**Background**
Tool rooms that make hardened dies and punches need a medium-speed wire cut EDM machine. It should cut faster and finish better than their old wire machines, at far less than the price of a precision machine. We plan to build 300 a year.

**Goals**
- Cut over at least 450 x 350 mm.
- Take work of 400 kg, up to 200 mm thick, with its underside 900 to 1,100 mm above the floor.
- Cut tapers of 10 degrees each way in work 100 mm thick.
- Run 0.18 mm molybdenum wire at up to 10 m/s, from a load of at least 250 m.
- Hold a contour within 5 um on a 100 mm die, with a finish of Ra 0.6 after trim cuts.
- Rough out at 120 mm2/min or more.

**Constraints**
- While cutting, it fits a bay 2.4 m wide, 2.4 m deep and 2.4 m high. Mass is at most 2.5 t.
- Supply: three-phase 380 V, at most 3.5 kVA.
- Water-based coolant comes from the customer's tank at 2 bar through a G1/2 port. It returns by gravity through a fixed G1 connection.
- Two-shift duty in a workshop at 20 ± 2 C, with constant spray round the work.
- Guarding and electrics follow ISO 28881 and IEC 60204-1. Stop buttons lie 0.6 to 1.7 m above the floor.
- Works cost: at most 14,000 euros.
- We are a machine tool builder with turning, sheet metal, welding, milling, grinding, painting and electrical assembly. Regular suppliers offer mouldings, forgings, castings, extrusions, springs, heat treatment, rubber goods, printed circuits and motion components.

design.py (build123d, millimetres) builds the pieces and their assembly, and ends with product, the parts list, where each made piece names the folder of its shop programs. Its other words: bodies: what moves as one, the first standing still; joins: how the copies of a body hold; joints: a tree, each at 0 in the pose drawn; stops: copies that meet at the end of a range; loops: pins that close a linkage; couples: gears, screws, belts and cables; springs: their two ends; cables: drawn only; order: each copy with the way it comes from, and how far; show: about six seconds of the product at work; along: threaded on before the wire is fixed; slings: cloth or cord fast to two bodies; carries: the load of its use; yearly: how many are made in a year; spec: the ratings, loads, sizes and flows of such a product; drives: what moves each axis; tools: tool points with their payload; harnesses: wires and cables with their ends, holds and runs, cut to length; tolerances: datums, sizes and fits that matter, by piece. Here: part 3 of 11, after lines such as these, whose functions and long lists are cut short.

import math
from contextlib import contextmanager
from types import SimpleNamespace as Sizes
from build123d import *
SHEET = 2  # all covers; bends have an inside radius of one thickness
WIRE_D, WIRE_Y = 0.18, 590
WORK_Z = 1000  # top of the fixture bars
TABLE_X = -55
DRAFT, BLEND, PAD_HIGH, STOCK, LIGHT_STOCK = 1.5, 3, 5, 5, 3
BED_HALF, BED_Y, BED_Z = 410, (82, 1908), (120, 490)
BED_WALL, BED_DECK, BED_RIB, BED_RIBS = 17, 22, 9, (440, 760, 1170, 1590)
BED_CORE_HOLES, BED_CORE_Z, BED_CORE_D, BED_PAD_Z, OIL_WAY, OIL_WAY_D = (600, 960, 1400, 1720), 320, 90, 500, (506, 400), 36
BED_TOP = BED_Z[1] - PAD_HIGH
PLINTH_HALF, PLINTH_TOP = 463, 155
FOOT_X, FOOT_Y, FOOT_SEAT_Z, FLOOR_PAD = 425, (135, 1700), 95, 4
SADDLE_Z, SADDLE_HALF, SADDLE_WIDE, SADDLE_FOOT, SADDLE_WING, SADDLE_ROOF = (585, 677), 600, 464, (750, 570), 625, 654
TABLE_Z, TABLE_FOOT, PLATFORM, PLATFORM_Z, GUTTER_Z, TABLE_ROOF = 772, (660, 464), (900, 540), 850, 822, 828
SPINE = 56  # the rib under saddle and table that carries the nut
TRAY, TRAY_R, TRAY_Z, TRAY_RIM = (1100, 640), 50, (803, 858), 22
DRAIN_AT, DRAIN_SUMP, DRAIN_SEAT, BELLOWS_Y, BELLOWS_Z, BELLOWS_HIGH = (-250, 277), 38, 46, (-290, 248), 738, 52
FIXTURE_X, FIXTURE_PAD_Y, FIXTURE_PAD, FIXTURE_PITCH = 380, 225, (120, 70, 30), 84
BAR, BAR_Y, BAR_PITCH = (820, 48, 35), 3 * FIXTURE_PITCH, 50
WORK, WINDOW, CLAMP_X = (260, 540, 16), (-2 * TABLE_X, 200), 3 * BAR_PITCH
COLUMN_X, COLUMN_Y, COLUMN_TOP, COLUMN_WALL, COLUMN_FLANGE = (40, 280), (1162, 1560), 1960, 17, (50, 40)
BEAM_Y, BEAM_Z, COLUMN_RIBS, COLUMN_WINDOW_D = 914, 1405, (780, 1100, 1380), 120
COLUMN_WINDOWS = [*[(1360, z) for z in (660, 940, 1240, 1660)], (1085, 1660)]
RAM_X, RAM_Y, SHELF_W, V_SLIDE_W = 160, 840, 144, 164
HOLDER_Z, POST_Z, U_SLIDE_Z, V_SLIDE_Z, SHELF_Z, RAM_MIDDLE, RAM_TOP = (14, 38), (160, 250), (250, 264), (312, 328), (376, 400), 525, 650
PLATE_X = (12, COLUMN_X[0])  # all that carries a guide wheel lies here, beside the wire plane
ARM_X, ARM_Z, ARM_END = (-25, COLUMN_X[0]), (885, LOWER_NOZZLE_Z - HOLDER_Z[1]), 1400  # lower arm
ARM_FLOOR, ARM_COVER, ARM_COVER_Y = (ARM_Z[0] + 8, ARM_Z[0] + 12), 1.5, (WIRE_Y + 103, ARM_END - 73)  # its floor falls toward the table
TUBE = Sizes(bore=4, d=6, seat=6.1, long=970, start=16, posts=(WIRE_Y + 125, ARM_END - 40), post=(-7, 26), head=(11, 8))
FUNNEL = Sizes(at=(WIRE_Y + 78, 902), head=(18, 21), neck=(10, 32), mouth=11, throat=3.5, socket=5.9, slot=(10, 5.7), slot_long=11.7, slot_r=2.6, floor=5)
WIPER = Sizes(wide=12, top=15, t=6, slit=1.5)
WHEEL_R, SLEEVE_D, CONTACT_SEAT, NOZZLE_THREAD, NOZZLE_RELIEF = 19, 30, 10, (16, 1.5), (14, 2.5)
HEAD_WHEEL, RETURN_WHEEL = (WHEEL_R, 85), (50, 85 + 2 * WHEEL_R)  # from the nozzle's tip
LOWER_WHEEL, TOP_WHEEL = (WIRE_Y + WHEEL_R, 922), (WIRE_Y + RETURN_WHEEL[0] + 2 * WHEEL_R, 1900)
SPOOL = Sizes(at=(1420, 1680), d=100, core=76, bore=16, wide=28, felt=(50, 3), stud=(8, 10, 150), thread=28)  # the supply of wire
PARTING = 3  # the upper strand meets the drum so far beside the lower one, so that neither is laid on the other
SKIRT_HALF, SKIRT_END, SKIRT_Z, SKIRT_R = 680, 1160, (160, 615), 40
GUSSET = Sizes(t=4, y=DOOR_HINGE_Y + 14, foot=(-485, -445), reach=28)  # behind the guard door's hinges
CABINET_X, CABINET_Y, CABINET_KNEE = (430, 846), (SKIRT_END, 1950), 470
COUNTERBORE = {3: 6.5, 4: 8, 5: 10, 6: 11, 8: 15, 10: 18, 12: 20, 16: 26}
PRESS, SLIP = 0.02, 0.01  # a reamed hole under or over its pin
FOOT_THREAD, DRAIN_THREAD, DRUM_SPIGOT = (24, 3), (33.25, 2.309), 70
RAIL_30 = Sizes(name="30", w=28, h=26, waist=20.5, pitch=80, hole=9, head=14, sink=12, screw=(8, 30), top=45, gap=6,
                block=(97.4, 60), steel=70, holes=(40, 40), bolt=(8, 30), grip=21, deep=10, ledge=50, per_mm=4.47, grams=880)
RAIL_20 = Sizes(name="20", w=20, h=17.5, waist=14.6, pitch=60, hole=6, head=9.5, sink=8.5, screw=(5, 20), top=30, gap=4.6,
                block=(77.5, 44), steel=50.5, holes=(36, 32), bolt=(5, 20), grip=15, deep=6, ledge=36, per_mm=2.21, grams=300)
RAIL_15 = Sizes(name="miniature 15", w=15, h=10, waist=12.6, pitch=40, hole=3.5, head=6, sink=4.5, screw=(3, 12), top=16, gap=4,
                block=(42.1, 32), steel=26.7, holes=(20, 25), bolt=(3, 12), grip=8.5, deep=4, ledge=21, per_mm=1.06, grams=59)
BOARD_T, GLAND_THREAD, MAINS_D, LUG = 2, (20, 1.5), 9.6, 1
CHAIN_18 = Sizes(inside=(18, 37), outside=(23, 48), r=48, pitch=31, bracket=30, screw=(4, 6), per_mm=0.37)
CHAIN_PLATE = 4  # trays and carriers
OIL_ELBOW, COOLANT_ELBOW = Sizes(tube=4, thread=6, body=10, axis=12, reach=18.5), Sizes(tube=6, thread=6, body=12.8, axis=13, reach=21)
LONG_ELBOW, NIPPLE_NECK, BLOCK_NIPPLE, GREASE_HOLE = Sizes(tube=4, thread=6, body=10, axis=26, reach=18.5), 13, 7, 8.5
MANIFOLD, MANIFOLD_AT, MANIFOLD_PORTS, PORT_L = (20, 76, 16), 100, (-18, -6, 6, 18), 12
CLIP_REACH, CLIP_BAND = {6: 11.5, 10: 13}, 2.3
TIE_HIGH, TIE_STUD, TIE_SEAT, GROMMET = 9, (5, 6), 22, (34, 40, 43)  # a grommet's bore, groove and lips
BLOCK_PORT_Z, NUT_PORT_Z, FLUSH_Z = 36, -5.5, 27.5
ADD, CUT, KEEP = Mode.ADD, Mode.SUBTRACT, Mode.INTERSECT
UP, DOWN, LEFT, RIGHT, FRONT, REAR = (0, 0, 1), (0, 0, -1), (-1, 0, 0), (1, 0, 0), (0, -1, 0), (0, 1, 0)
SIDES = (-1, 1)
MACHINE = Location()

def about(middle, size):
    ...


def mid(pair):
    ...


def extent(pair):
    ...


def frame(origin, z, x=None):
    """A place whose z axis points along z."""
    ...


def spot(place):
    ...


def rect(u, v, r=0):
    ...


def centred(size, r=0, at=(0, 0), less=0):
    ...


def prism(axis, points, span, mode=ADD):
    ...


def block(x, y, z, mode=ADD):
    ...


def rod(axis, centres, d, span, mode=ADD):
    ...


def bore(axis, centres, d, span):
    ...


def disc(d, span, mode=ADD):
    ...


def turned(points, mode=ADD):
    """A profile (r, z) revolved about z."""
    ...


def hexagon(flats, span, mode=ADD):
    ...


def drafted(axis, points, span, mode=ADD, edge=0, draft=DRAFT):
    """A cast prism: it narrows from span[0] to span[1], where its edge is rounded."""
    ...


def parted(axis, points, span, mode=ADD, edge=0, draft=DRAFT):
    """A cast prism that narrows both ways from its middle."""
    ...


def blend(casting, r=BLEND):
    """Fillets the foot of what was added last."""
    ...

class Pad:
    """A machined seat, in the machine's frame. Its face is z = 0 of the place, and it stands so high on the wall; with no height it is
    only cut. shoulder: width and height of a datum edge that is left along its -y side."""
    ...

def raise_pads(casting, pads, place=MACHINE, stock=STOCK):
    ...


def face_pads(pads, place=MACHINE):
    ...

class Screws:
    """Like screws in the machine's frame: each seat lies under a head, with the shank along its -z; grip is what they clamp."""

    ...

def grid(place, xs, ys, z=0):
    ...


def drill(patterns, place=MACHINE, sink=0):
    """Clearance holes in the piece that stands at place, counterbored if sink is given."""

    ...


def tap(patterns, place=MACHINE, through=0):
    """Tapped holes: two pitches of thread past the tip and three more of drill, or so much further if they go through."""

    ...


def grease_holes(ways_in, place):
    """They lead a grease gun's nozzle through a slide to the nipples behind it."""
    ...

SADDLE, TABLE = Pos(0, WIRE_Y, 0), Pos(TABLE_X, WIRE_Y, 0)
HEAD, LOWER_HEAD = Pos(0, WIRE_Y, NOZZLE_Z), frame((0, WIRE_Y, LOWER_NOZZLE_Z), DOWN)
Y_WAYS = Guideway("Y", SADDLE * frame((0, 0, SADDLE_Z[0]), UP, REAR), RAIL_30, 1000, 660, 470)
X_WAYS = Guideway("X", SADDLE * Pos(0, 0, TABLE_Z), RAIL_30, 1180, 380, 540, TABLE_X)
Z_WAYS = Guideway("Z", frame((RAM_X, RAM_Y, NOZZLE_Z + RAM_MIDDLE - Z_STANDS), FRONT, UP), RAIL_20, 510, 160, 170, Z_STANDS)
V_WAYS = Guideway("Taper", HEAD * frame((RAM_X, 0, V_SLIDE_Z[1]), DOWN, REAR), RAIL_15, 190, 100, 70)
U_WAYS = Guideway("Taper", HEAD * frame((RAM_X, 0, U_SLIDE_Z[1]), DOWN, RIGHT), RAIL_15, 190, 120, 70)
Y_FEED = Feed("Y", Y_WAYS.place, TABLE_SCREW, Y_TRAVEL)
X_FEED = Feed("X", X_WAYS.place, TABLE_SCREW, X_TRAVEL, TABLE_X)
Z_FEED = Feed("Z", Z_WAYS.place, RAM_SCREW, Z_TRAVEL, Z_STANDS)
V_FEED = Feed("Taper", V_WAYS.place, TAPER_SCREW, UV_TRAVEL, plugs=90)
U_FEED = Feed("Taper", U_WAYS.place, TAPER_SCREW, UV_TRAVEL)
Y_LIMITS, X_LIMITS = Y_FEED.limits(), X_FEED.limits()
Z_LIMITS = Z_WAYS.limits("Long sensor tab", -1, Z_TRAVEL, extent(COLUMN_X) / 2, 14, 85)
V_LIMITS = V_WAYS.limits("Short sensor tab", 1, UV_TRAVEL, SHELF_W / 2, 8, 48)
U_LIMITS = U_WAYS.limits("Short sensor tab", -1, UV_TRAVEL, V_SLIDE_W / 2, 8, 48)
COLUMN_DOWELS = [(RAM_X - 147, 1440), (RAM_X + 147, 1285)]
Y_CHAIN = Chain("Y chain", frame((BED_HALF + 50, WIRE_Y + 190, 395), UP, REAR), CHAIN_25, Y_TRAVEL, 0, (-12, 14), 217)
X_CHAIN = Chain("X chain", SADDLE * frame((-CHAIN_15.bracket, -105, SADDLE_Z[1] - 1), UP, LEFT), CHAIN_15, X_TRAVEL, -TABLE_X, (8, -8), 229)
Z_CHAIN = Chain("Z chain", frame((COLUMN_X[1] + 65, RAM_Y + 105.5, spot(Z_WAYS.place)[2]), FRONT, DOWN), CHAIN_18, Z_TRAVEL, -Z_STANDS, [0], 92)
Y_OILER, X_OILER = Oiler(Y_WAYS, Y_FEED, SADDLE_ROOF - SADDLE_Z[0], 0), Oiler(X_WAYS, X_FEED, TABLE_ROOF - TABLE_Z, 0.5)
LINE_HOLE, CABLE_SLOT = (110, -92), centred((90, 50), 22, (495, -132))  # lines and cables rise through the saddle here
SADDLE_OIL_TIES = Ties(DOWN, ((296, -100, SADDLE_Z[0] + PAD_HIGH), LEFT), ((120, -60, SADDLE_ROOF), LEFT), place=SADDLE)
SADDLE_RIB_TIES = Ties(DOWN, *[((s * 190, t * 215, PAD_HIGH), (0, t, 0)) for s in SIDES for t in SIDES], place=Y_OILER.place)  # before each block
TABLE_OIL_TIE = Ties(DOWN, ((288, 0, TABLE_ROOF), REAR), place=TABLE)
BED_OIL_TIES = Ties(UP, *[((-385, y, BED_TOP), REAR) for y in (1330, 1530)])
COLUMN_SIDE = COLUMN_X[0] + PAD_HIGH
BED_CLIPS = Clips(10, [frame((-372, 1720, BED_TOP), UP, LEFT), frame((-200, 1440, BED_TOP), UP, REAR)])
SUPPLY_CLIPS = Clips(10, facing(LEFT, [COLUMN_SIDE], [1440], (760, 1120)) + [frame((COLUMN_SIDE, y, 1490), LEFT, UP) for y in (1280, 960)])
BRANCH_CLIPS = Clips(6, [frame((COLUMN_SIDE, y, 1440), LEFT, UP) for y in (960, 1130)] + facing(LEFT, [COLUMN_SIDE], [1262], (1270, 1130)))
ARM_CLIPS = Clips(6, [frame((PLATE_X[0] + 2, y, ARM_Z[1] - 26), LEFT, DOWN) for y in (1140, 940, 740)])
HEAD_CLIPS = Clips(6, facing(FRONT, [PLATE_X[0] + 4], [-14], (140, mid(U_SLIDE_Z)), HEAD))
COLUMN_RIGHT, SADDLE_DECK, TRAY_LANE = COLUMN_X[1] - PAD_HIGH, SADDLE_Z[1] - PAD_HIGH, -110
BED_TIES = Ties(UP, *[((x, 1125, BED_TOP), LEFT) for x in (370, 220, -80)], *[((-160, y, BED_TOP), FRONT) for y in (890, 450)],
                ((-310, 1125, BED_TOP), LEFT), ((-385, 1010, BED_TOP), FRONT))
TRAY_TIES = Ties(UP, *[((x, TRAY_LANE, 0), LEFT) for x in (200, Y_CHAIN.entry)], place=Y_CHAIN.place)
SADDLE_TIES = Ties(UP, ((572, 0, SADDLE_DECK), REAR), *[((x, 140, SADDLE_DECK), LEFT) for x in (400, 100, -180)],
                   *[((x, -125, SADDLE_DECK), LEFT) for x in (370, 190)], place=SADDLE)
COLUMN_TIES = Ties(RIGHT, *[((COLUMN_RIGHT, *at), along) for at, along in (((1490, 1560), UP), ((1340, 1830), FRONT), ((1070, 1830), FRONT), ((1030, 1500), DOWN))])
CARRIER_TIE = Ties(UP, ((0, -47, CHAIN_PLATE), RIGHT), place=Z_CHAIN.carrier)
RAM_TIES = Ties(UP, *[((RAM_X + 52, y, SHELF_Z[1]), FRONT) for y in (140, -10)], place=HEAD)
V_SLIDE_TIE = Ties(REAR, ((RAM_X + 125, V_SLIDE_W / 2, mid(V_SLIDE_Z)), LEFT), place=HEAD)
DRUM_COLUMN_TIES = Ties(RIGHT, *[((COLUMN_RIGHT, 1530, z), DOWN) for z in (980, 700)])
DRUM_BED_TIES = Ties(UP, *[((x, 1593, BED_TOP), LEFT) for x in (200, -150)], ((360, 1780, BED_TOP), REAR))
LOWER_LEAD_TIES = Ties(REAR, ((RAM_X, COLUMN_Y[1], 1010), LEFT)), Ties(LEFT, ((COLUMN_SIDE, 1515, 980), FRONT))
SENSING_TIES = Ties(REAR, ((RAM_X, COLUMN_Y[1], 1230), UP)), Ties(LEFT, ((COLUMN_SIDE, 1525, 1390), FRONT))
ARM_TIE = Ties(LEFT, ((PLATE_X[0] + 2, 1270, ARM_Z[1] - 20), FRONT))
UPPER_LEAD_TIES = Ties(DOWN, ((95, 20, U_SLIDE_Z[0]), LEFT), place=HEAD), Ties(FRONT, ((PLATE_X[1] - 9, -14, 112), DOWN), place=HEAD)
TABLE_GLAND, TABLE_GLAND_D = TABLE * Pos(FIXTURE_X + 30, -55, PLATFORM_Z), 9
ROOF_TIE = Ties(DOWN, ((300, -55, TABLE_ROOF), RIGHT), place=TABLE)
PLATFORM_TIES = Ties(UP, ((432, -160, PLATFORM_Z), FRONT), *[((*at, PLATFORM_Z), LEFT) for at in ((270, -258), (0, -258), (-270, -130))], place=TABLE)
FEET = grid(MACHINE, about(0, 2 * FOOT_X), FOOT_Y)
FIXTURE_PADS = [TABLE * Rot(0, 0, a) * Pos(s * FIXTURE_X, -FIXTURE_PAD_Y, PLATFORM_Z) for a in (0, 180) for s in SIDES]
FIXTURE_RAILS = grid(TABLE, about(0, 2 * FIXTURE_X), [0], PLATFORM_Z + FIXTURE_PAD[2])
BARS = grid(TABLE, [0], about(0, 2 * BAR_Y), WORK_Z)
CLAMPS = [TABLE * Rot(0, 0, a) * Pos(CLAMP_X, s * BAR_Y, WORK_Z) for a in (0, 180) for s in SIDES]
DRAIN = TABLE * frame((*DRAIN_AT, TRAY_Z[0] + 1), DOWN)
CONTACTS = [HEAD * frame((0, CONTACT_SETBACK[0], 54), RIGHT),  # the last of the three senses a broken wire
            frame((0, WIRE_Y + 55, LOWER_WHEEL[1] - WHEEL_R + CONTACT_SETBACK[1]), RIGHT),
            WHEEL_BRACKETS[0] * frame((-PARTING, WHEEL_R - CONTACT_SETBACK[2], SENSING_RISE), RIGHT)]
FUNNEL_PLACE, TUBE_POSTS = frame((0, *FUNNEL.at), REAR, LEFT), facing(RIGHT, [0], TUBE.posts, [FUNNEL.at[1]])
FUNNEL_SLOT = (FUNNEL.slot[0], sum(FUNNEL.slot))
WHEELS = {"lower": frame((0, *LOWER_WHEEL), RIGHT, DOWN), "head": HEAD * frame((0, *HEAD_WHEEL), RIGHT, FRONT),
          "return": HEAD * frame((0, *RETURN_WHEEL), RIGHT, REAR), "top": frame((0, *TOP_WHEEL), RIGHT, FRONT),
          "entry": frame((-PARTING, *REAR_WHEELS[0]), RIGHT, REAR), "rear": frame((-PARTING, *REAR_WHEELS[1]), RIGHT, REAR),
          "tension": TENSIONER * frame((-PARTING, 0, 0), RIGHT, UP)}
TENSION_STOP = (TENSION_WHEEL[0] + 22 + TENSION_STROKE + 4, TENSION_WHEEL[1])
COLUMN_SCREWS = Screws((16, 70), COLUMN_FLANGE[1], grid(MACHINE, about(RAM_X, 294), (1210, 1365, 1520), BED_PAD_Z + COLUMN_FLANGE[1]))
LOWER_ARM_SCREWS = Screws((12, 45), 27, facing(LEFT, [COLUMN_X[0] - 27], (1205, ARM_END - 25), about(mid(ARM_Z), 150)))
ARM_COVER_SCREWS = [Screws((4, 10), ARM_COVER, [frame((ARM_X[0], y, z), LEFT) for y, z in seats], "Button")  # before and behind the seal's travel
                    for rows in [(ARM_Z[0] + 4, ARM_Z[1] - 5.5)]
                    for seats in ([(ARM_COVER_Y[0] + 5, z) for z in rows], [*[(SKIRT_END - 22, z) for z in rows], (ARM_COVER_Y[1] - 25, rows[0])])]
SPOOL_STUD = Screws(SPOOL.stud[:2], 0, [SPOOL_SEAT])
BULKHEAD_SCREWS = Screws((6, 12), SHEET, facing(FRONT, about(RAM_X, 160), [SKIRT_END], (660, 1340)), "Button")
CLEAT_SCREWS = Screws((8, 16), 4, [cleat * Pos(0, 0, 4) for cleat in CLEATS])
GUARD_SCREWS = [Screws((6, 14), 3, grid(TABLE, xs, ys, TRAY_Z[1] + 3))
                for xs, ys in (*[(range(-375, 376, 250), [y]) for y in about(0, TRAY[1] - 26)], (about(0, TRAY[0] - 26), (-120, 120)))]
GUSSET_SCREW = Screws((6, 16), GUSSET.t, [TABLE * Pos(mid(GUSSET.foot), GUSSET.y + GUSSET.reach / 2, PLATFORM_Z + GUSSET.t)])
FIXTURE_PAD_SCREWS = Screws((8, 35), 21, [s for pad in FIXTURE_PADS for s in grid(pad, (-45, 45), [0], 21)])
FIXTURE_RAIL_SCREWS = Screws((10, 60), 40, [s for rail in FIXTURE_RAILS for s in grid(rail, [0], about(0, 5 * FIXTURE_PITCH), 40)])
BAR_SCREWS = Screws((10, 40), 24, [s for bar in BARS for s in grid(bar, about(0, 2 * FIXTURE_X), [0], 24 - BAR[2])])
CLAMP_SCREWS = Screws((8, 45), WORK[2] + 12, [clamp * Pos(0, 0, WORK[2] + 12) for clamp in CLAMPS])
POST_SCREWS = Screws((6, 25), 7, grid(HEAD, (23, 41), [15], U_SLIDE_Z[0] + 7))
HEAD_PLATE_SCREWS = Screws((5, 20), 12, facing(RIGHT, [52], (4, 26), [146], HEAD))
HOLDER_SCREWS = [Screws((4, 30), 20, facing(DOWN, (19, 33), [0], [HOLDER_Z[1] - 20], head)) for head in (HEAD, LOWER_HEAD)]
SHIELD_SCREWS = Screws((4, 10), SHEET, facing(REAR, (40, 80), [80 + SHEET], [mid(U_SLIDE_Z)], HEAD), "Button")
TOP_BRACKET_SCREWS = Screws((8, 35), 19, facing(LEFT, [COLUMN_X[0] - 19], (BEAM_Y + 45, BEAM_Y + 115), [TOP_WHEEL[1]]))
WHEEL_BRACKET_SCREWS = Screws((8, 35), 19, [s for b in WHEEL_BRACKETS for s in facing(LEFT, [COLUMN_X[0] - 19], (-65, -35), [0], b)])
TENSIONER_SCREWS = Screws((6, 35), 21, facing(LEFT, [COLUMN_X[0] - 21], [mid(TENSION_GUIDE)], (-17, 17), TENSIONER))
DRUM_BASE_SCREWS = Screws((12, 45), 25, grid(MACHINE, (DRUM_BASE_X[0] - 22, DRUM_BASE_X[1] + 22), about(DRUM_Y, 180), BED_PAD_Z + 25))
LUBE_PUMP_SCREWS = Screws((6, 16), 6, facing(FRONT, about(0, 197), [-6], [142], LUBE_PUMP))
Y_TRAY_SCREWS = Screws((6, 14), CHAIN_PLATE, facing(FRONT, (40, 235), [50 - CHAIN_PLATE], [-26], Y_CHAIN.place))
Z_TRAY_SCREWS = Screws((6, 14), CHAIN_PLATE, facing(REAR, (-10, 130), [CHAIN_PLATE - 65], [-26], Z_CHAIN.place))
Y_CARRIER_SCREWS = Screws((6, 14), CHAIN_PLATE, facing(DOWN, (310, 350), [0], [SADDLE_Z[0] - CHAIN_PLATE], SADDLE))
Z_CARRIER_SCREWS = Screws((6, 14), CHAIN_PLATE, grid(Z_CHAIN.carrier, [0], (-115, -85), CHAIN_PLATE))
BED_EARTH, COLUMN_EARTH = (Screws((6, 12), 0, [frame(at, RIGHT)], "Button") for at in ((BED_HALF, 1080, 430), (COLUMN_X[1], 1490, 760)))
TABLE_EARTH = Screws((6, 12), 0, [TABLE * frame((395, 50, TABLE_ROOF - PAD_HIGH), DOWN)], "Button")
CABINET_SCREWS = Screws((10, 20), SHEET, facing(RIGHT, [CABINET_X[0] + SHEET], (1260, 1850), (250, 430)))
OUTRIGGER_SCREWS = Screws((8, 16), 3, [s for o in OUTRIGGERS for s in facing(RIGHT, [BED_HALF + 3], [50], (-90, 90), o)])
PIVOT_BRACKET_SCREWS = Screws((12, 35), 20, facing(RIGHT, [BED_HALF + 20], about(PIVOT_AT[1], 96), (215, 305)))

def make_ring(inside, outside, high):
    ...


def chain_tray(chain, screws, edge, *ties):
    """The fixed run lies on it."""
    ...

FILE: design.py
def chain_carrier(chain, screws, *ties):
    """An arm from the slide, and a strip along the chain that leads its moving end."""
    x, reach, _ = max((spot(seat) for seat in screws.seen_from(chain.carrier)), key=lambda at: abs(at[1]))
    half, reach, start = math.copysign(chain.size.outside[1] / 2, reach), reach + math.copysign(10, reach), chain.tail - 10
    with BuildPart() as carrier:
        prism("Z", [(start, -half, 5), (30, -half, 5), (30, half, 5), (x + 18, half, 5), (x + 18, reach, 5), (x - 18, reach, 5), (x - 18, half, 5), (start, half, 5)], (0, CHAIN_PLATE))
        drill(screws, chain.carrier)
        tap((chain.carrier_holes, chain.moving_ties.screws, *ties), chain.carrier, CHAIN_PLATE)
    return carrier.part


def make_y_chain_tray():
    return chain_tray(Y_CHAIN, Y_TRAY_SCREWS, TRAY_LANE - 12, TRAY_TIES.screws)


def make_z_chain_tray():
    return chain_tray(Z_CHAIN, Z_TRAY_SCREWS, CHAIN_18.outside[1] / 2 + 5)


def make_y_chain_carrier():
    return chain_carrier(Y_CHAIN, Y_CARRIER_SCREWS)


def make_z_chain_carrier():
    return chain_carrier(Z_CHAIN, Z_CARRIER_SCREWS, CARRIER_TIE.screws)


def tie_bridge():
    prism("Z", centred((11, 8), 1), (3, TIE_HIGH))
    block((-3, 3), (-4, 4), (4, TIE_HIGH - 2.5), CUT)


def make_tie_mount():
    with BuildPart() as mount:
        disc(TIE_STUD[0], (-TIE_STUD[1], 0))
        disc(15, (0, 3))
        tie_bridge()
    return mount.part


def make_tie_base():
    with BuildPart() as base:
        prism("Z", centred((28, 28), 3), (0, 3))
        tie_bridge()
    return base.part


def make_grommet():
    inside, groove, lip = (d / 2 for d in GROMMET)
    with BuildPart() as grommet:
        turned([(inside, -3, 1.5), (lip, -3, 2), (lip, 0), (groove, 0), (groove, SHEET), (lip, SHEET), (lip, SHEET + 3, 2), (inside, SHEET + 3, 1.5)])
    return grommet.part


def grommet_holes(*places):
    with Locations(*places):
        disc(GROMMET[1], (0, SHEET), CUT)


def make_clip(d):
    r = d / 2 + CLIP_BAND
    with BuildPart() as clip:
        rod("Y", [(0, r)], 2 * r, about(0, 14.4))
        prism("Z", [(-2, -7.2), (CLIP_REACH[d] + 6, -6, 4), (CLIP_REACH[d] + 6, 6, 4), (-2, 7.2)], (0, 1.6))
        bore("Y", [(0, r)], d, about(0, 14.4))
        bore("Z", [(CLIP_REACH[d], 0)], 5.3, (0, 1.6))
    return clip.part


def make_elbow(size):
    r, corners = size.body / 2, size.thread / 2 + 2.5
    with BuildPart() as elbow:
        disc(size.thread, (-5, 0))
        hexagon(corners * math.sqrt(3), (0, 4))
        disc(size.thread + 3, (4, size.axis))
        rod("X", [(0, size.axis)], size.body, (-r, size.reach - 2))
        rod("X", [(0, size.axis)], size.body - 2, (0, size.reach))  # release collar
        disc(size.thread - 3, (-5, size.axis), CUT)
        bore("X", [(0, size.axis)], 0.6 * size.tube, (-2, size.reach))
        bore("X", [(0, size.axis)], size.tube, (r, size.reach))  # down to the tube's stop
    return elbow.part


def make_grease_nipple():
    with BuildPart() as nipple:
        disc(6, (-5, NIPPLE_NECK))
        hexagon(8, (0, 4))
        rod("X", [(0, NIPPLE_NECK)], 7, (-4, 9))
        bore("X", [(0, NIPPLE_NECK)], 4, (7.5, 9))
    return nipple.part


def make_oil_manifold():
    ports = [(y, 0) for y in MANIFOLD_PORTS]
    with BuildPart() as manifold:
        block(*[about(0, size) for size in MANIFOLD])
        rod("X", ports, 10, about(0, MANIFOLD[0] + 2 * PORT_L))  # metering units and unions
        for side in SIDES:
            bore("X", ports, OIL_ELBOW.tube, (side * MANIFOLD[0] / 2, side * (MANIFOLD[0] / 2 + PORT_L)))
        drill(Y_OILER.screws, Y_OILER.manifold)
    return manifold.part


def make_coolant_union():
    with BuildPart() as union:  # G1/2 port outside, push-in 10 inside
        hexagon(30, (0, 18))
        disc(22, (-14, 0))
        disc(18, (-26, -14))
        turned([(0, -26), (5, -26), (5, -6), (3, -6), (3, 3), (10.48, 3), (10.48, 18), (0, 18)], CUT)
    return union.part


# ================================================================ bed, saddle and table
def eye_bolt_holes(xs, ys, z):
    tap(Screws((12, 17), 0, grid(MACHINE, xs, ys, z)))


FOOT_BOSSES = [(sorted((side * (PLINTH_HALF - 115), side * (PLINTH_HALF - BLEND - 1))), (y - 41, y + 60)) for side in SIDES for y in FOOT_Y]
WALL_PAD = 14  # pads on a drafted wall start inside it
BED_PADS = [*Y_WAYS.ledges(SADDLE_Z[0] - RAIL_30.top - BED_TOP), *Y_FEED.pads(), *Y_LIMITS.screws.pads(2, 10), *DRUM_BASE_SCREWS.pads(2, 30, BED_PAD_Z - BED_TOP),
            Pad(Pos(RAM_X, 0, BED_PAD_Z), about(0, extent(COLUMN_X) + 2 * COLUMN_FLANGE[0]), (COLUMN_Y[0] + 4, COLUMN_Y[1] + 10), BED_PAD_Z - BED_TOP),
            *CABINET_SCREWS.pads(1, 22, CABINET_X[0] - BED_HALF + WALL_PAD), *PIVOT_BRACKET_SCREWS.pads(4, 22, WALL_PAD), *OUTRIGGER_SCREWS.pads(2, 22, WALL_PAD),
            *[pad for screws in (LUBE_PUMP_SCREWS, Y_TRAY_SCREWS, BED_EARTH) for pad in screws.pads(1, 13, WALL_PAD)],
            *[Pad(frame((mid(x), mid(y), FOOT_SEAT_Z), DOWN), about(0, extent(x)), about(0, extent(y)), 0) for x, y in FOOT_BOSSES]]


def bed_bays():
    """The cored rooms between the ribs. They leave the deck thicker under the column, and a boss over each foot."""
    half, roof = BED_HALF - PAD_HIGH - BED_WALL, BED_TOP - BED_DECK
    ribs = [BED_Y[0] + BED_WALL - BED_RIB / 2, *BED_RIBS, BED_Y[1] - BED_WALL + BED_RIB / 2]
    with BuildPart() as bays:
        for start, end in zip(ribs, ribs[1:]):
            for x in ((-half, -BED_RIB / 2), (BED_RIB / 2, half)):
                bay, top = rect(x, (start + BED_RIB / 2, end - BED_RIB / 2), 18), roof - 10 * (x[0] > 0 and start < mid(COLUMN_Y) < end)
                drafted("Z", bay, (top - 12, top), edge=8)
                drafted("Z", bay, (top - 12, BED_Z[0] - 20), draft=0.5)
        for x, y in FOOT_BOSSES:
            drafted("Z", centred((extent(x), extent(y)), 16, (mid(x), mid(y)), -2 * BLEND), (BED_Z[0] - 10, PLINTH_TOP), CUT, 5)
            blend(bays, 5)
    return bays.part


def bed_casting():
    """A ribbed box, open below and parted at its deck."""
    half, bays = BED_HALF - PAD_HIGH, bed_bays()
    with BuildPart() as bed:
        drafted("Z", rect(about(0, 2 * half), BED_Y, 18), (BED_TOP, BED_Z[0]), draft=1)
        ledge = [(PLINTH_HALF, BED_Z[0]), (PLINTH_HALF, PLINTH_TOP - 2, BLEND), (half - 7, PLINTH_TOP - 2, 8), (half - 7, PLINTH_TOP + 10)]
        prism("Y", ledge + [(-x, *rest) for x, *rest in ledge[::-1]], (BED_Y[0] + 8, BED_Y[1] - 8))
        add(bays, mode=CUT)
        for x, y in FOOT_BOSSES:
            drafted("Z", rect(x, y, 10), (BED_Z[0] + 1, FOOT_SEAT_Z - STOCK))
            blend(bed)
        bore("X", [(y, BED_CORE_Z) for y in BED_CORE_HOLES], BED_CORE_D, about(0, 2 * BED_HALF))  # they take the lifting bars
        bore("X", [OIL_WAY], OIL_WAY_D, about(0, 2 * BED_HALF))
        raise_pads(bed, BED_PADS)
    return bed.part


def make_bed():
    with BuildPart() as bed:
        add(bed_casting())
        face_pads(BED_PADS)
        tap((Y_WAYS.rail_screws, Y_FEED.support_screws, Y_FEED.bracket_screws, Y_LIMITS.screws, COLUMN_SCREWS, DRUM_BASE_SCREWS, CABINET_SCREWS,
             OUTRIGGER_SCREWS, PIVOT_BRACKET_SCREWS, LUBE_PUMP_SCREWS, Y_TRAY_SCREWS, BED_CLIPS.screws, BED_TIES.screws, DRUM_BED_TIES.screws, BED_OIL_TIES.screws, BED_EARTH))
        bore("Z", [spot(foot)[:2] for foot in FEET], FOOT_THREAD[0], (FOOT_SEAT_Z, PLINTH_TOP))
        bore("Z", COLUMN_DOWELS, 12 - PRESS, (BED_PAD_Z - 28, BED_PAD_Z))
    return bed.part


def make_levelling_foot():
    with BuildPart() as foot:
        turned([(0, FLOOR_PAD), (52, FLOOR_PAD), (52, 14, 2), (19, 56, 3), (12, 56), (12, 150), (0, 150)])
        hexagon(27, (58, 72))
    return foot.part


def make_floor_pad():
    with BuildPart() as pad:
        prism("Z", centred((108, 108), 6), (0, FLOOR_PAD))
    return pad.part


SADDLE_PADS = [*X_WAYS.ledges(TABLE_Z - RAIL_30.top - SADDLE_Z[1] + PAD_HIGH), *X_FEED.pads(), *X_LIMITS.screws.pads(2, 10), *CLEAT_SCREWS.pads(1, 14),
               Pad(X_CHAIN.place, (X_CHAIN.entry - 12, 330), about(0, 46), PAD_HIGH - 1), *Y_WAYS.block_pads(),
               Pad(SADDLE * frame((0, 0, SADDLE_Z[0]), DOWN), (-142, 44), about(0, SPINE - 10)), *Y_CARRIER_SCREWS.pads(2, 12)]


def saddle_casting():
    (neck, waist), wing, sole = (size / 2 for size in SADDLE_FOOT), SADDLE_WIDE / 2, SADDLE_Z[0] + PAD_HIGH
    half = [(neck + 30, -waist - 10, 20), (SADDLE_HALF, -wing, 12), (SADDLE_HALF, wing, 12), (neck + 30, waist + 10, 20)]
    with BuildPart() as saddle:
        drafted("Z", half + [(-x, -y, r) for x, y, r in half], (SADDLE_DECK, SADDLE_WING), edge=4)
        drafted("Z", centred(SADDLE_FOOT, 12), (SADDLE_WING + 1, sole), edge=4)
        blend(saddle)
        for side in SIDES:
            inner, outer = (sorted(side * v for v in y) for y in ((SPINE / 2, 180), (200, waist - 18)))
            for x, y in (((-288, 288), inner), ((-288, -8), outer), ((8, 288), outer), ((304, neck - 17), inner), ((17 - neck, -304), inner)):
                drafted("Z", rect(x, y, 15), (sole, SADDLE_ROOF), CUT, 6)
            for x in ((neck + 10, SADDLE_HALF - 45), (45 - SADDLE_HALF, -neck - 10)):
                drafted("Z", rect(x, sorted((side * 55, side * 180)), 15), (SADDLE_WING, SADDLE_ROOF), CUT, 6)
        drafted("Z", CABLE_SLOT, (SADDLE_ROOF, SADDLE_DECK), CUT)
        raise_pads(saddle, SADDLE_PADS, SADDLE)
    return saddle.part

def make_saddle():
    with BuildPart() as saddle:
        add(saddle_casting())
        face_pads(SADDLE_PADS, SADDLE)
        tap((X_WAYS.rail_screws, X_FEED.support_screws, X_FEED.bracket_screws, X_LIMITS.screws, X_CHAIN.screws, CLEAT_SCREWS,
             Y_OILER.screws, Y_OILER.ties.screws, SADDLE_OIL_TIES.screws, SADDLE_RIB_TIES.screws, X_CHAIN.ties.screws, SADDLE_TIES.screws, Y_CARRIER_SCREWS), SADDLE)
        eye_bolt_holes((-372, 372), (-110, 110), SADDLE_DECK)
        bore("Z", [LINE_HOLE], 24, (SADDLE_ROOF, SADDLE_Z[1]))
        drill(Y_WAYS.block_screws, SADDLE, TABLE_Z - SADDLE_Z[0])
        drill(Y_FEED.housing_screws, SADDLE, extent(SADDLE_Z))
    return saddle.part


TABLE_PADS = [*X_WAYS.block_pads(), Pad(TABLE * frame((0, 0, TABLE_Z), DOWN), about(0, SPINE - 10), about(0, 284)), *X_CHAIN.moving_ties.screws.pads(2, 6.5),
              Pad(TABLE * Pos(0, 0, PLATFORM_Z), *[about(0, size) for size in PLATFORM], PLATFORM_Z - GUTTER_Z),
              Pad(TABLE * Pos(0, GUSSET.y, PLATFORM_Z), (GUSSET.foot[0] - 3, GUSSET.foot[1] + 5), (0, GUSSET.reach + 4), PLATFORM_Z - GUTTER_Z),
              Pad(TABLE * Pos(0, 0, TRAY_Z[1]), *[about(0, size + 4) for size in TRAY], 0),
              *[Pad(TABLE * Rot(0, 0, a) * frame((TABLE_FOOT[0] / 2, 0, TRAY_Z[0] - 8), DOWN), (0, 50), about(0, TABLE_FOOT[1] + 4), 0, over=30) for a in (0, 180)],
              *TABLE_EARTH.pads(1, 12)]


def table_casting():
    sole, (*pads, earth_pad) = TABLE_Z + PAD_HIGH, TABLE_PADS
    with BuildPart() as table:
        drafted("Z", centred(TRAY, TRAY_R + 1, less=-1), (TRAY_Z[0], TRAY_Z[1] + STOCK), draft=1)
        drafted("Z", centred((TABLE_FOOT[0] + 2 * STOCK, TABLE_FOOT[1]), 10), (TRAY_Z[0] + 1, sole), edge=BLEND)
        blend(table, 5)
        drafted("Z", centred(TRAY, TRAY_R - TRAY_RIM, less=TRAY_RIM), (TRAY_Z[1] + STOCK, GUTTER_Z), CUT, 6)  # gutter
        raise_pads(table, pads, TABLE)
        for side in SIDES:
            for x, wide, start in (((SPINE / 2, 218), 430, sole), ((240, 314), 290, sole), ((346, 432), 180, TRAY_Z[0])):
                drafted("Z", rect(sorted(side * v for v in x), about(0, wide), 15), (start, TABLE_ROOF), CUT, 6)
        drafted("Z", rect((280, 380), about(spot(TABLE.inverse() * TABLE_GLAND)[1], 36), 15), (sole, TABLE_ROOF), CUT, 6)  # the cables' way to the gland
        raise_pads(table, [earth_pad], TABLE)
    return table.part


def make_table():
    with BuildPart() as table:
        add(table_casting())
        face_pads(TABLE_PADS, TABLE)
        bore("Z", [DRAIN_AT], DRAIN_SUMP, (GUTTER_Z - 1, TRAY_Z[1]))  # sump
        with Locations(TABLE.inverse() * DRAIN):  # drain port G1 and its seat
            disc(DRAIN_THREAD[0], (-20, 0), CUT)
            disc(DRAIN_SEAT, (0, 5), CUT)
        drill(X_WAYS.block_screws, TABLE, 80)
        drill(X_FEED.housing_screws, TABLE, 80)
        tap((FIXTURE_PAD_SCREWS, *GUARD_SCREWS, GUSSET_SCREW, TABLE_EARTH), TABLE)
        tap((X_OILER.screws, X_OILER.ties.screws, TABLE_OIL_TIE.screws, X_CHAIN.carrier_holes, X_CHAIN.moving_ties.screws, ROOF_TIE.screws, PLATFORM_TIES.screws), TABLE)
        with Locations(TABLE.inverse() * TABLE_GLAND):
            disc(GLAND_THREAD[0], (-13, 0), CUT)
            disc(GLAND_THREAD[0] - GLAND_THREAD[1], (TABLE_ROOF - PLATFORM_Z - 6, 0), CUT)
        eye_bolt_holes((-390, 390), (-120, 120), PLATFORM_Z)
    return table.part


def make_screw_cap():  # it keeps the coolant out of a counterbore
    r = COUNTERBORE[8] / 2
    with BuildPart() as cap:  # the head seats on the table, and the bead grips
        turned([(0, -1), (r - 2.5, -1), (r - 2.5, -7), (r - 0.8, -7), (r + 0.3, -5), (r + 0.3, -2), (r - 0.2, -1.5), (r - 0.2, 0), (r + 1.5, 0), (r + 1.5, 1.5, 1), (0, 1.5)])
    return cap.part


def make_drain_spout():  # G1 male to a hose of 32
    with BuildPart() as spout:
        disc(DRAIN_THREAD[0], (-16, 0))
        hexagon(38, (0, 8))
        disc(32, (8, 45))
        disc(26, (-16, 45), CUT)
    return spout.part


def bellows_length(side):
    return SKIRT_HALF - SHEET - TABLE_FOOT[0] / 2 - side * TABLE_X


def make_way_bellows(side):
    long, folds, deep, wide, high = bellows_length(side), 22, 15, extent(BELLOWS_Y), BELLOWS_HIGH
    ridge = [(2 + k * (long - 4) / (2 * folds), deep * (k % 2)) for k in range(2 * folds + 1)]

    def hood(less):
        with BuildPart() as room:
            prism("Y", [(2, 0), *[(x, high - v - less) for x, v in ridge], (long - 2, 0)], about(0, wide))
            prism("Z", [(x, wide / 2 - v - less) for x, v in ridge] + [(x, v + less - wide / 2) for x, v in ridge[::-1]], (0, high), KEEP)
        return room.part

    outside, inside = hood(0), hood(2.5)
    with BuildPart() as bellows:
        add(outside)
        add(inside, mode=CUT)
        for x in ((0, 2), (long - 2, long)):
            block(x, about(0, wide), (0, high))
            block(x, about(0, wide - 2 * deep - 5), (0, high - deep - 2.5), CUT)
    return bellows.part


# ================================================================ work fixture
def make_insulating_pad():
    with BuildPart() as pad:
        prism("Z", centred(FIXTURE_PAD, 6), (0, FIXTURE_PAD[2]))
        drill(FIXTURE_PAD_SCREWS, FIXTURE_PADS[0], 10)
        tap(FIXTURE_RAIL_SCREWS, FIXTURE_PADS[0])
    return pad.part


RAIL_BODY = (50, 2 * BAR_Y + BAR[1], WORK_Z - BAR[2] - PLATFORM_Z - FIXTURE_PAD[2])
RAIL_ARCH = [(-180, -5), (-180, 45, 12), (180, 45, 12), (180, -5)]
PLUS_SCREW = Screws((6, 12), 0, [FIXTURE_RAILS[1] * frame((RAIL_BODY[0] / 2, -1.5 * FIXTURE_PITCH, 65), RIGHT)], "Button")


def make_fixture_rail():
    wide, long, high = RAIL_BODY
    with BuildPart() as rail:
        block(about(0, wide), about(0, long), (0, high))
        prism("X", RAIL_ARCH, about(0, wide), CUT)
        drill(FIXTURE_RAIL_SCREWS, FIXTURE_RAILS[0], high)
        tap(Screws((10, 16), 0, grid(MACHINE, [0], range(-BAR_Y, BAR_Y + 1, FIXTURE_PITCH), high)))
        tap(PLUS_SCREW, FIXTURE_RAILS[1])
    return rail.part


def make_fixture_bar():
    with BuildPart() as bar:
        block(about(0, BAR[0]), about(0, BAR[1]), (-BAR[2], 0))
        with GridLocations(BAR_PITCH, 0, 13, 1):
            Hole(4)  # M8 for the clamps
        drill(BAR_SCREWS, BARS[0], 12)
    return bar.part


def make_strap_clamp():
    with BuildPart() as clamp:
        prism("Y", [(-35, WORK[2]), (25, WORK[2], 6), (25, 0), (35, 0), (35, WORK[2] + 12), (-35, WORK[2] + 12)], (-12, 12))
        drill(CLAMP_SCREWS, CLAMPS[0])
    return clamp.part


def make_workpiece():
    with BuildPart() as work:  # a die plate with its opening
        block(about(0, WORK[0]), about(0, WORK[1]), (0, WORK[2]))
        prism("Z", centred(WINDOW, 0.3, less=-0.5), (0, WORK[2]), CUT)
    return work.part


# ================================================================ column and head
def wheel_seat(wheel, place, edge):
    """The bore for a guide wheel's sleeve, and the hole of its set screw from an edge so far from the axis."""
    with Locations(place.inverse() * WHEELS[wheel]):
        disc(SLEEVE_D, (PLATE_X[0], PLATE_X[1] + PARTING), CUT)
        bore("X", [(0, 25)], 5, (0, edge))


COLUMN_PADS = [*Z_WAYS.ledges(BEAM_Y - RAM_Y - RAIL_20.top + PAD_HIGH), *Z_FEED.pads(), *BULKHEAD_SCREWS.pads(1, 14),
               *LOWER_ARM_SCREWS.pads(4, 22), *TOP_BRACKET_SCREWS.pads(2, 22), *WHEEL_BRACKET_SCREWS.pads(2, 18), *TENSIONER_SCREWS.pads(2, 16),
               *Z_LIMITS.screws.pads(2, 7), *Z_TRAY_SCREWS.pads(1, 12), *COLUMN_EARTH.pads(1, 12), *SPOOL_STUD.pads(1, SPOOL.felt[0] / 2 + 2),
               Pad(frame((RAM_X, mid(COLUMN_Y), BED_PAD_Z), DOWN), about(0, 360), about(0, 440), 0),
               *[Pad(Pos(RAM_X + s * 152, mid(COLUMN_Y), BED_PAD_Z + COLUMN_FLANGE[1]), about(0, 50), about(0, 440), 0) for s in SIDES]]


def column_casting():
    """A hollow upright with ring ribs and a beam, parted between its sides."""
    wall, (ledge, foot), sole = COLUMN_WALL, COLUMN_FLANGE, BED_PAD_Z - STOCK - 3
    front, rear, nose, instep = COLUMN_Y[0] + PAD_HIGH, COLUMN_Y[1], BEAM_Y + PAD_HIGH, BED_PAD_Z + foot + STOCK + 2
    sides = about(RAM_X, extent(COLUMN_X) - 2 * PAD_HIGH)
    inside, floors = about(RAM_X, extent(sides) - 2 * wall), [sole - 40, *COLUMN_RIBS]
    with BuildPart() as column:
        parted("X", rect((front - 3, rear + 14), (sole, instep), 4), (COLUMN_X[0] - ledge, COLUMN_X[1] + ledge), draft=1)
        parted("X", [(front - 3, BED_PAD_Z + 10), (rear + 10, BED_PAD_Z + 10), (rear + 10, instep - 1), (rear, instep - 1, 6), (rear, COLUMN_TOP, 20),
                     (nose - 3, COLUMN_TOP, 10), (nose - 3, BEAM_Z, 10), (front - 3, BEAM_Z, 20)], sides, edge=5, draft=1)
        block(COLUMN_X, (nose - 4, nose), (BEAM_Z, COLUMN_TOP), CUT)  # a core forms the front faces, which carry the pads
        prism("X", rect((front - 20, front), (BED_PAD_Z + 100, BEAM_Z - 35), 6), COLUMN_X, CUT)
        root = [(extent(sides) / 2 - 1, foot + 20), (extent(sides) / 2 - 1, foot + 4, 8), (extent(sides) / 2 + 9, foot + 4), (extent(sides) / 2 + 9, 20)]
        prism("Y", [(RAM_X + s * x, BED_PAD_Z + z, *r) for s in SIDES for x, z, *r in root[::s]], (front + 6, rear - 6))  # fillets on the flange
        for low, high in zip(floors, floors[1:]):
            parted("X", rect((front + wall, rear - wall), (low + 6, high - 6), 14), inside, CUT, 8, 1)
        parted("X", [(front + wall, floors[-1] + 6, 14), (rear - wall, floors[-1] + 6, 14), (rear - wall, COLUMN_TOP - wall, 14), (nose + 22, COLUMN_TOP - wall, 14),
                     (nose + 22, BEAM_Z + wall, 14), (front + wall, BEAM_Z + wall, 20)], inside, CUT, 8, 1)
        prism("Z", centred((130, 270), 40, (RAM_X, mid((front, rear)))), (floors[1] - 20, floors[-1] + 20), CUT)
        bore("X", COLUMN_WINDOWS, COLUMN_WINDOW_D, (inside[1], COLUMN_X[1]))  # core and sling holes
        raise_pads(column, COLUMN_PADS)
    return column.part


def make_column():
    with BuildPart() as column:
        add(column_casting())
        face_pads(COLUMN_PADS)
        tap((Z_WAYS.rail_screws, Z_FEED.support_screws, Z_FEED.bracket_screws, Z_LIMITS.screws, Z_TRAY_SCREWS, BULKHEAD_SCREWS,
             SUPPLY_CLIPS.screws, BRANCH_CLIPS.screws, COLUMN_TIES.screws, DRUM_COLUMN_TIES.screws, *[ties.screws for ties in LOWER_LEAD_TIES + SENSING_TIES], COLUMN_EARTH, SPOOL_STUD))
        tap((LOWER_ARM_SCREWS, TOP_BRACKET_SCREWS, WHEEL_BRACKET_SCREWS, TENSIONER_SCREWS), through=10)
        bore("Z", COLUMN_DOWELS, 12 + SLIP, (BED_PAD_Z, BED_PAD_Z + COLUMN_FLANGE[1]))
        bore("X", [TENSION_STOP], 8 - PRESS, (COLUMN_X[0], COLUMN_SIDE + COLUMN_WALL))
        drill(COLUMN_SCREWS)
    return column.part


ARM_NOSE, ARM_ROOT = (WIRE_Y - 14, WIRE_Y + 100), COLUMN_Y[0] + 18
ARM_PADS = [Pad(frame((ARM_X[1], 0, mid(ARM_Z)), RIGHT), (ARM_NOSE[0] - 5, ARM_END + 5), about(0, 210), 0),
            *[Pad(frame((x, 0, mid(ARM_Z)), LEFT), y, about(0, 90), 0) for x, y in ((ARM_X[0] + ARM_COVER, (ARM_NOSE[1] - 5, ARM_END + 5)), (PLATE_X[0], (ARM_NOSE[0] - 5, ARM_NOSE[1] - 6)))],
            *[Pad(frame((mid(ARM_X), 0, z), out, REAR), (ARM_NOSE[0] - 5, ARM_ROOT - 10), about(0, 90), 0) for z, out in zip(ARM_Z, (DOWN, UP))]]


def lower_arm_casting():
    """A channel in which the wire runs back; a cover closes it to a tube, on which the seal plate's wiper slides."""
    back, z, wide = ARM_X[1] + STOCK, about(mid(ARM_Z), extent(ARM_Z) + 2 * STOCK), about(mid(ARM_Z), 200)
    with BuildPart() as arm:
        drafted("X", [(ARM_NOSE[0], z[0], 5), (ARM_ROOT, z[0], 8), (ARM_ROOT, wide[0], 12), (ARM_END, wide[0], 12), (ARM_END, wide[1], 12), (ARM_ROOT, wide[1], 12),
                      (ARM_ROOT, z[1], 8), (ARM_NOSE[0], z[1], 5)], (back, PLATE_X[0] - LIGHT_STOCK))
        drafted("X", rect((ARM_NOSE[1], ARM_END - 70), z, 6), (back, ARM_X[0] - LIGHT_STOCK))
        face, sole = PLATE_X[0] - LIGHT_STOCK + 0.5, z[0] + 1.5
        prism("Y", [(face, sole - 8), (face, sole, 7), (face - 8, sole), (face + 4, sole + 4)], (ARM_ROOT + 2, ARM_END - 74))  # fillet on the flange
        roof = ARM_Z[1] - 11
        drafted("X", [(ARM_NOSE[1] - 14, ARM_FLOOR[0], 6), (ARM_END - 56, ARM_FLOOR[1], 6), (ARM_END - 56, z[1] + 8, 6), (ARM_ROOT, z[1] + 8, 6), (ARM_ROOT, roof, 6), (ARM_NOSE[1] - 14, roof, 6)],
                (ARM_X[0] - LIGHT_STOCK, PLATE_X[0] + 2), CUT, BLEND)
    return arm.part


def make_lower_arm():
    with BuildPart() as arm:
        add(lower_arm_casting())
        face_pads(ARM_PADS)
        wheel_seat("lower", MACHINE, LOWER_WHEEL[1] - ARM_Z[0])
        with Locations(CONTACTS[1]):
            disc(CONTACT_SEAT, PLATE_X, CUT)
        with Locations(*TUBE_POSTS):
            disc(CONTACT_SEAT, (0, TUBE.post[1] + 2), CUT)
        tap(HOLDER_SCREWS[1])
        tap((ARM_CLIPS.screws, ARM_TIE.screws, *ARM_COVER_SCREWS))
        drill(LOWER_ARM_SCREWS, sink=10)
    return arm.part


def make_arm_cover():  # bedded on the arm in sealant, whose film is left out
    with BuildPart() as cover:
        prism("X", rect(ARM_COVER_Y, ARM_Z, 1.5), (ARM_X[0], ARM_X[0] + ARM_COVER))
        drill(tuple(ARM_COVER_SCREWS))
    return cover.part


def make_threading_tube():
    return make_ring(TUBE.bore, TUBE.d, TUBE.long)


def make_tube_post():
    r, (tip, end), (head, shoulder) = CONTACT_SEAT / 2 - 0.03, TUBE.post, TUBE.head
    with BuildPart() as post:  # bonded in with epoxy, with the tube centred on a taut wire
        turned([(0, tip), (head / 2, tip), (head / 2, shoulder), (r, shoulder), (r, end - 1), (4.5, end), (0, end)])
        bore("X", [(0, 0)], TUBE.seat, about(0, head))
    return post.part


def make_threading_funnel(slotted=True):
    (head, shoulder), (neck, end), mouth, throat, socket = FUNNEL.head, FUNNEL.neck, FUNNEL.mouth / 2, FUNNEL.throat / 2, FUNNEL.socket / 2
    cone = (mouth - throat) / math.tan(math.radians(30))
    with BuildPart() as funnel:
        turned([(mouth, 0), (head / 2, 0), (head / 2, shoulder), (neck / 2, shoulder), (neck / 2, end), (socket, end), (socket, mid(FUNNEL_SLOT)), (throat, mid(FUNNEL_SLOT)), (throat, cone)])
        if slotted:
            prism("Y", rect(about(0, FUNNEL.slot_long), FUNNEL_SLOT, FUNNEL.slot_r), (-FUNNEL.floor, head), CUT)
    return funnel.part


def make_wire_wiper():
    """A slit felt that is pushed down over the threaded wire and strips the coolant off it."""
    half, foot, slit = WIPER.wide / 2, -FUNNEL.floor, WIPER.slit / 2
    with BuildPart() as wiper:
        prism("Z", [(-half, foot), (-slit, foot), (0, 0), (slit, foot), (half, foot), (half, WIPER.top, 3), (-half, WIPER.top, 3)], about(mid(FUNNEL_SLOT), WIPER.t))
    return wiper.part


RAM_BACK, SHELF_FRONT, RAM_W, RAM_STOCK = RAM_Y - WIRE_Y, -106, 224, 6
RAM_PADS = [*V_WAYS.ledges(SHELF_Z[0] - V_SLIDE_Z[1] - RAIL_15.top + 2), *V_FEED.pads(2),
            Pad(HEAD * frame((RAM_X, RAM_BACK, 0), REAR, UP), (SHELF_Z[0] - 5, RAM_TOP + 5), about(0, RAM_W + 10), 0)]
RAM_TAB_SEAT = rect((RAM_X + SHELF_W / 2, RAM_X + SHELF_W / 2 + 20), (SHELF_FRONT - 15, 110), 9)
# The seats of the screws' heads are milled in from both sides: outline, and how near to the middle each goes
RAM_SEAT_Y = RAM_BACK - RAIL_20.grip
RAM_NOTCHES = [(rect((RAM_SEAT_Y - 24, RAM_SEAT_Y + past), about(RAM_MIDDLE + z, wide), 11), near)
               for z, wide, past, near in (*[(z, 68, 0, 56) for z in about(0, Z_WAYS.spacing)], (0, 64, 0.5, 56), (0, 62, 0, 20))]


def ram_casting():
    """An angle with a middle rib, parted under its shelf."""
    sole, back = SHELF_Z[0] + 2, RAM_BACK
    with BuildPart() as ram:
        drafted("Z", rect(about(RAM_X, RAM_W), (back - 28, back + RAM_STOCK), 9), (sole, RAM_TOP), edge=BLEND, draft=1)
        side = [(0, SHELF_FRONT, 8), (0, back - 27, 6), (12, back - 27), (12, back - 10)]
        drafted("Z", [(RAM_X + s * (SHELF_W / 2 + x) + LIGHT_STOCK * (s > 0), *rest) for s in SIDES for x, *rest in side[::s]], (sole, SHELF_Z[1]), edge=BLEND)
        with BuildPart():
            drafted("Z", rect(about(RAM_X, 20), (SHELF_FRONT + 10, back - 10)), (sole, RAM_TOP), draft=1)
            prism("X", [(SHELF_FRONT, sole + 4), (back, sole + 4), (back, RAM_TOP - 10), (100, SHELF_Z[1] + 80, 120)], about(RAM_X, 30), KEEP)
        blend(ram)
        prism("X", [(back - 38, sole + 4), (back - 38, SHELF_Z[1] - 0.5), (back - 28, SHELF_Z[1] + 0.5, 6), (back - 27, SHELF_Z[1] + 10), (back - 20, sole + 4)], about(RAM_X, SHELF_W - 2 * BLEND))  # fillet
        raise_pads(ram, RAM_PADS, HEAD, LIGHT_STOCK)
    return ram.part


def make_ram():
    with BuildPart() as ram:
        add(ram_casting())
        face_pads(RAM_PADS, HEAD)
        prism("Z", RAM_TAB_SEAT, SHELF_Z, CUT)
        for side in SIDES:
            for points, near in RAM_NOTCHES:
                prism("X", points, (RAM_X + side * near, RAM_X + side * RAM_W), CUT)
        tap((V_WAYS.rail_screws, V_FEED.support_screws, V_FEED.bracket_screws, V_LIMITS.screws, RAM_TIES.screws), HEAD)
        tap(Z_CARRIER_SCREWS, HEAD, through=10)
        bore("X", [(RAM_BACK - 90, SHELF_Z[1] + 80)], 25, about(RAM_X, SHELF_W))  # for a shackle
        drill((Z_WAYS.block_screws, Z_FEED.housing_screws), HEAD)
        grease_holes([Z_FEED.grease_way(), *[at * Pos(RAIL_20.block[0] / 2 + BLOCK_NIPPLE, 0, RAIL_20.top) for at in Z_WAYS.blocks]], HEAD)
    return ram.part


def make_v_slide():
    pads = [*U_WAYS.ledges(V_SLIDE_Z[0] - U_SLIDE_Z[1] - RAIL_15.top), *U_FEED.pads(0)]
    with BuildPart() as slide:
        block((RAM_X - U_WAYS.long / 2, spot(U_FEED.bracket)[0]), about(0, V_SLIDE_W), V_SLIDE_Z)
        for pad in pads:
            with Locations(HEAD.inverse() * pad.place):
                block(pad.x, pad.y, (-pad.high, pad.shoulder[1]))
        face_pads(pads, HEAD)
        tap((U_WAYS.rail_screws, U_FEED.support_screws, U_FEED.bracket_screws, U_LIMITS.screws, V_SLIDE_TIE.screws), HEAD)
        drill(V_WAYS.block_screws, HEAD, 50)
        drill(V_FEED.housing_screws, HEAD, 8)
        grease_holes([V_FEED.grease_way()], HEAD)  # open from below with the U slide run left
    return slide.part


def make_u_slide():
    with BuildPart() as slide:
        prism("Z", [(PLATE_X[0], -14), (50, -14, 12), (RAM_X - 60, -80, 10), (RAM_X + 60, -80, 5), (RAM_X + 60, 80, 5), (PLATE_X[0], 80, 5)], U_SLIDE_Z)
        drill((U_WAYS.block_screws, U_FEED.housing_screws, POST_SCREWS), HEAD, 8)
        tap((SHIELD_SCREWS, HEAD_CLIPS.screws, UPPER_LEAD_TIES[0].screws), HEAD)
        grease_holes([U_FEED.grease_way()], HEAD)
    return slide.part


def make_head_post():
    with BuildPart() as post:  # it insulates the whole upper head
        prism("Y", [(PLATE_X[0], POST_Z[0]), (PLATE_X[1], POST_Z[0]), (PLATE_X[1], 132), (52, 132), (52, POST_Z[1]), (PLATE_X[0], POST_Z[1])], (-5, 35))
        tap(POST_SCREWS, HEAD)
        drill(HEAD_PLATE_SCREWS, HEAD)
    return post.part


def make_head_plate():
    rear = RETURN_WHEEL[0] + 23
    with BuildPart() as plate:
        prism("X", [(-14, HOLDER_Z[1]), (42, HOLDER_Z[1], 5), (42, 70, 12), (rear, 100, 8), (rear, POST_Z[0], 5), (-14, POST_Z[0], 5)], PLATE_X)
        wheel_seat("head", HEAD, HEAD_WHEEL[0] + 14)
        wheel_seat("return", HEAD, 23)
        bore("X", [spot(HEAD.inverse() * CONTACTS[0])[1:]], CONTACT_SEAT, PLATE_X)
        tap(HEAD_PLATE_SCREWS, HEAD)
        tap((HOLDER_SCREWS[0], HEAD_CLIPS.screws, UPPER_LEAD_TIES[1].screws), HEAD)
    return plate.part


def make_splash_shield():
    top = 228
    with BuildPart() as shield:
        prism("Y", [(-90, 140, 5), (146, 140, 5), (146, top, 5), (92, top, 3), (92, U_SLIDE_Z[1], 3), (28, U_SLIDE_Z[1], 3), (28, top, 3), (-90, top, 5)], (80, 80 + SHEET))
        drill(SHIELD_SCREWS, HEAD)
    return shield.part


def make_guide_holder():
    with BuildPart() as holder:
        prism("Z", rect((-16, PLATE_X[1]), (-14, 14), 3), HOLDER_Z)
        turned([(0, HOLDER_Z[0]), (8, HOLDER_Z[0]), (8, 24), (7.25, 24), (7.25, 31), (4, 31), (4, HOLDER_Z[1]), (0, HOLDER_Z[1])], CUT)  # M16 x 1.5, flush chamber, M8
        bore("X", [(0, FLUSH_Z)], 6, (-16, 0))  # coolant port M6
        drill(HOLDER_SCREWS[0], HEAD, 5)
    return holder.part


def make_wire_guide():
    with BuildPart() as guide:
        turned([(0, 12), (2, 12), (3, 14), (3, 31), (4, 31), (4, HOLDER_Z[1]), (0, HOLDER_Z[1])])
        hexagon(10, (HOLDER_Z[1], HOLDER_Z[1] + 4))
        turned([(0, 12), (0.1, 12), (0.1, 13), (1, 15), (1, 39), (2.5, 42), (0, 42)], CUT)
    return guide.part


def make_nozzle():
    r, neck, seat = NOZZLE_THREAD[0] / 2, NOZZLE_RELIEF[0] / 2, HOLDER_Z[0]
    with BuildPart() as nozzle:
        turned([(3.5, 0), (6, 0), (12, 9), (12, seat), (neck, seat), (neck, seat + NOZZLE_RELIEF[1]), (r, seat + NOZZLE_RELIEF[1]), (r, 21.5), (neck, 22.5),
                (5.5, 22.5), (5.5, 6), (3.5, 4)])
    return nozzle.part
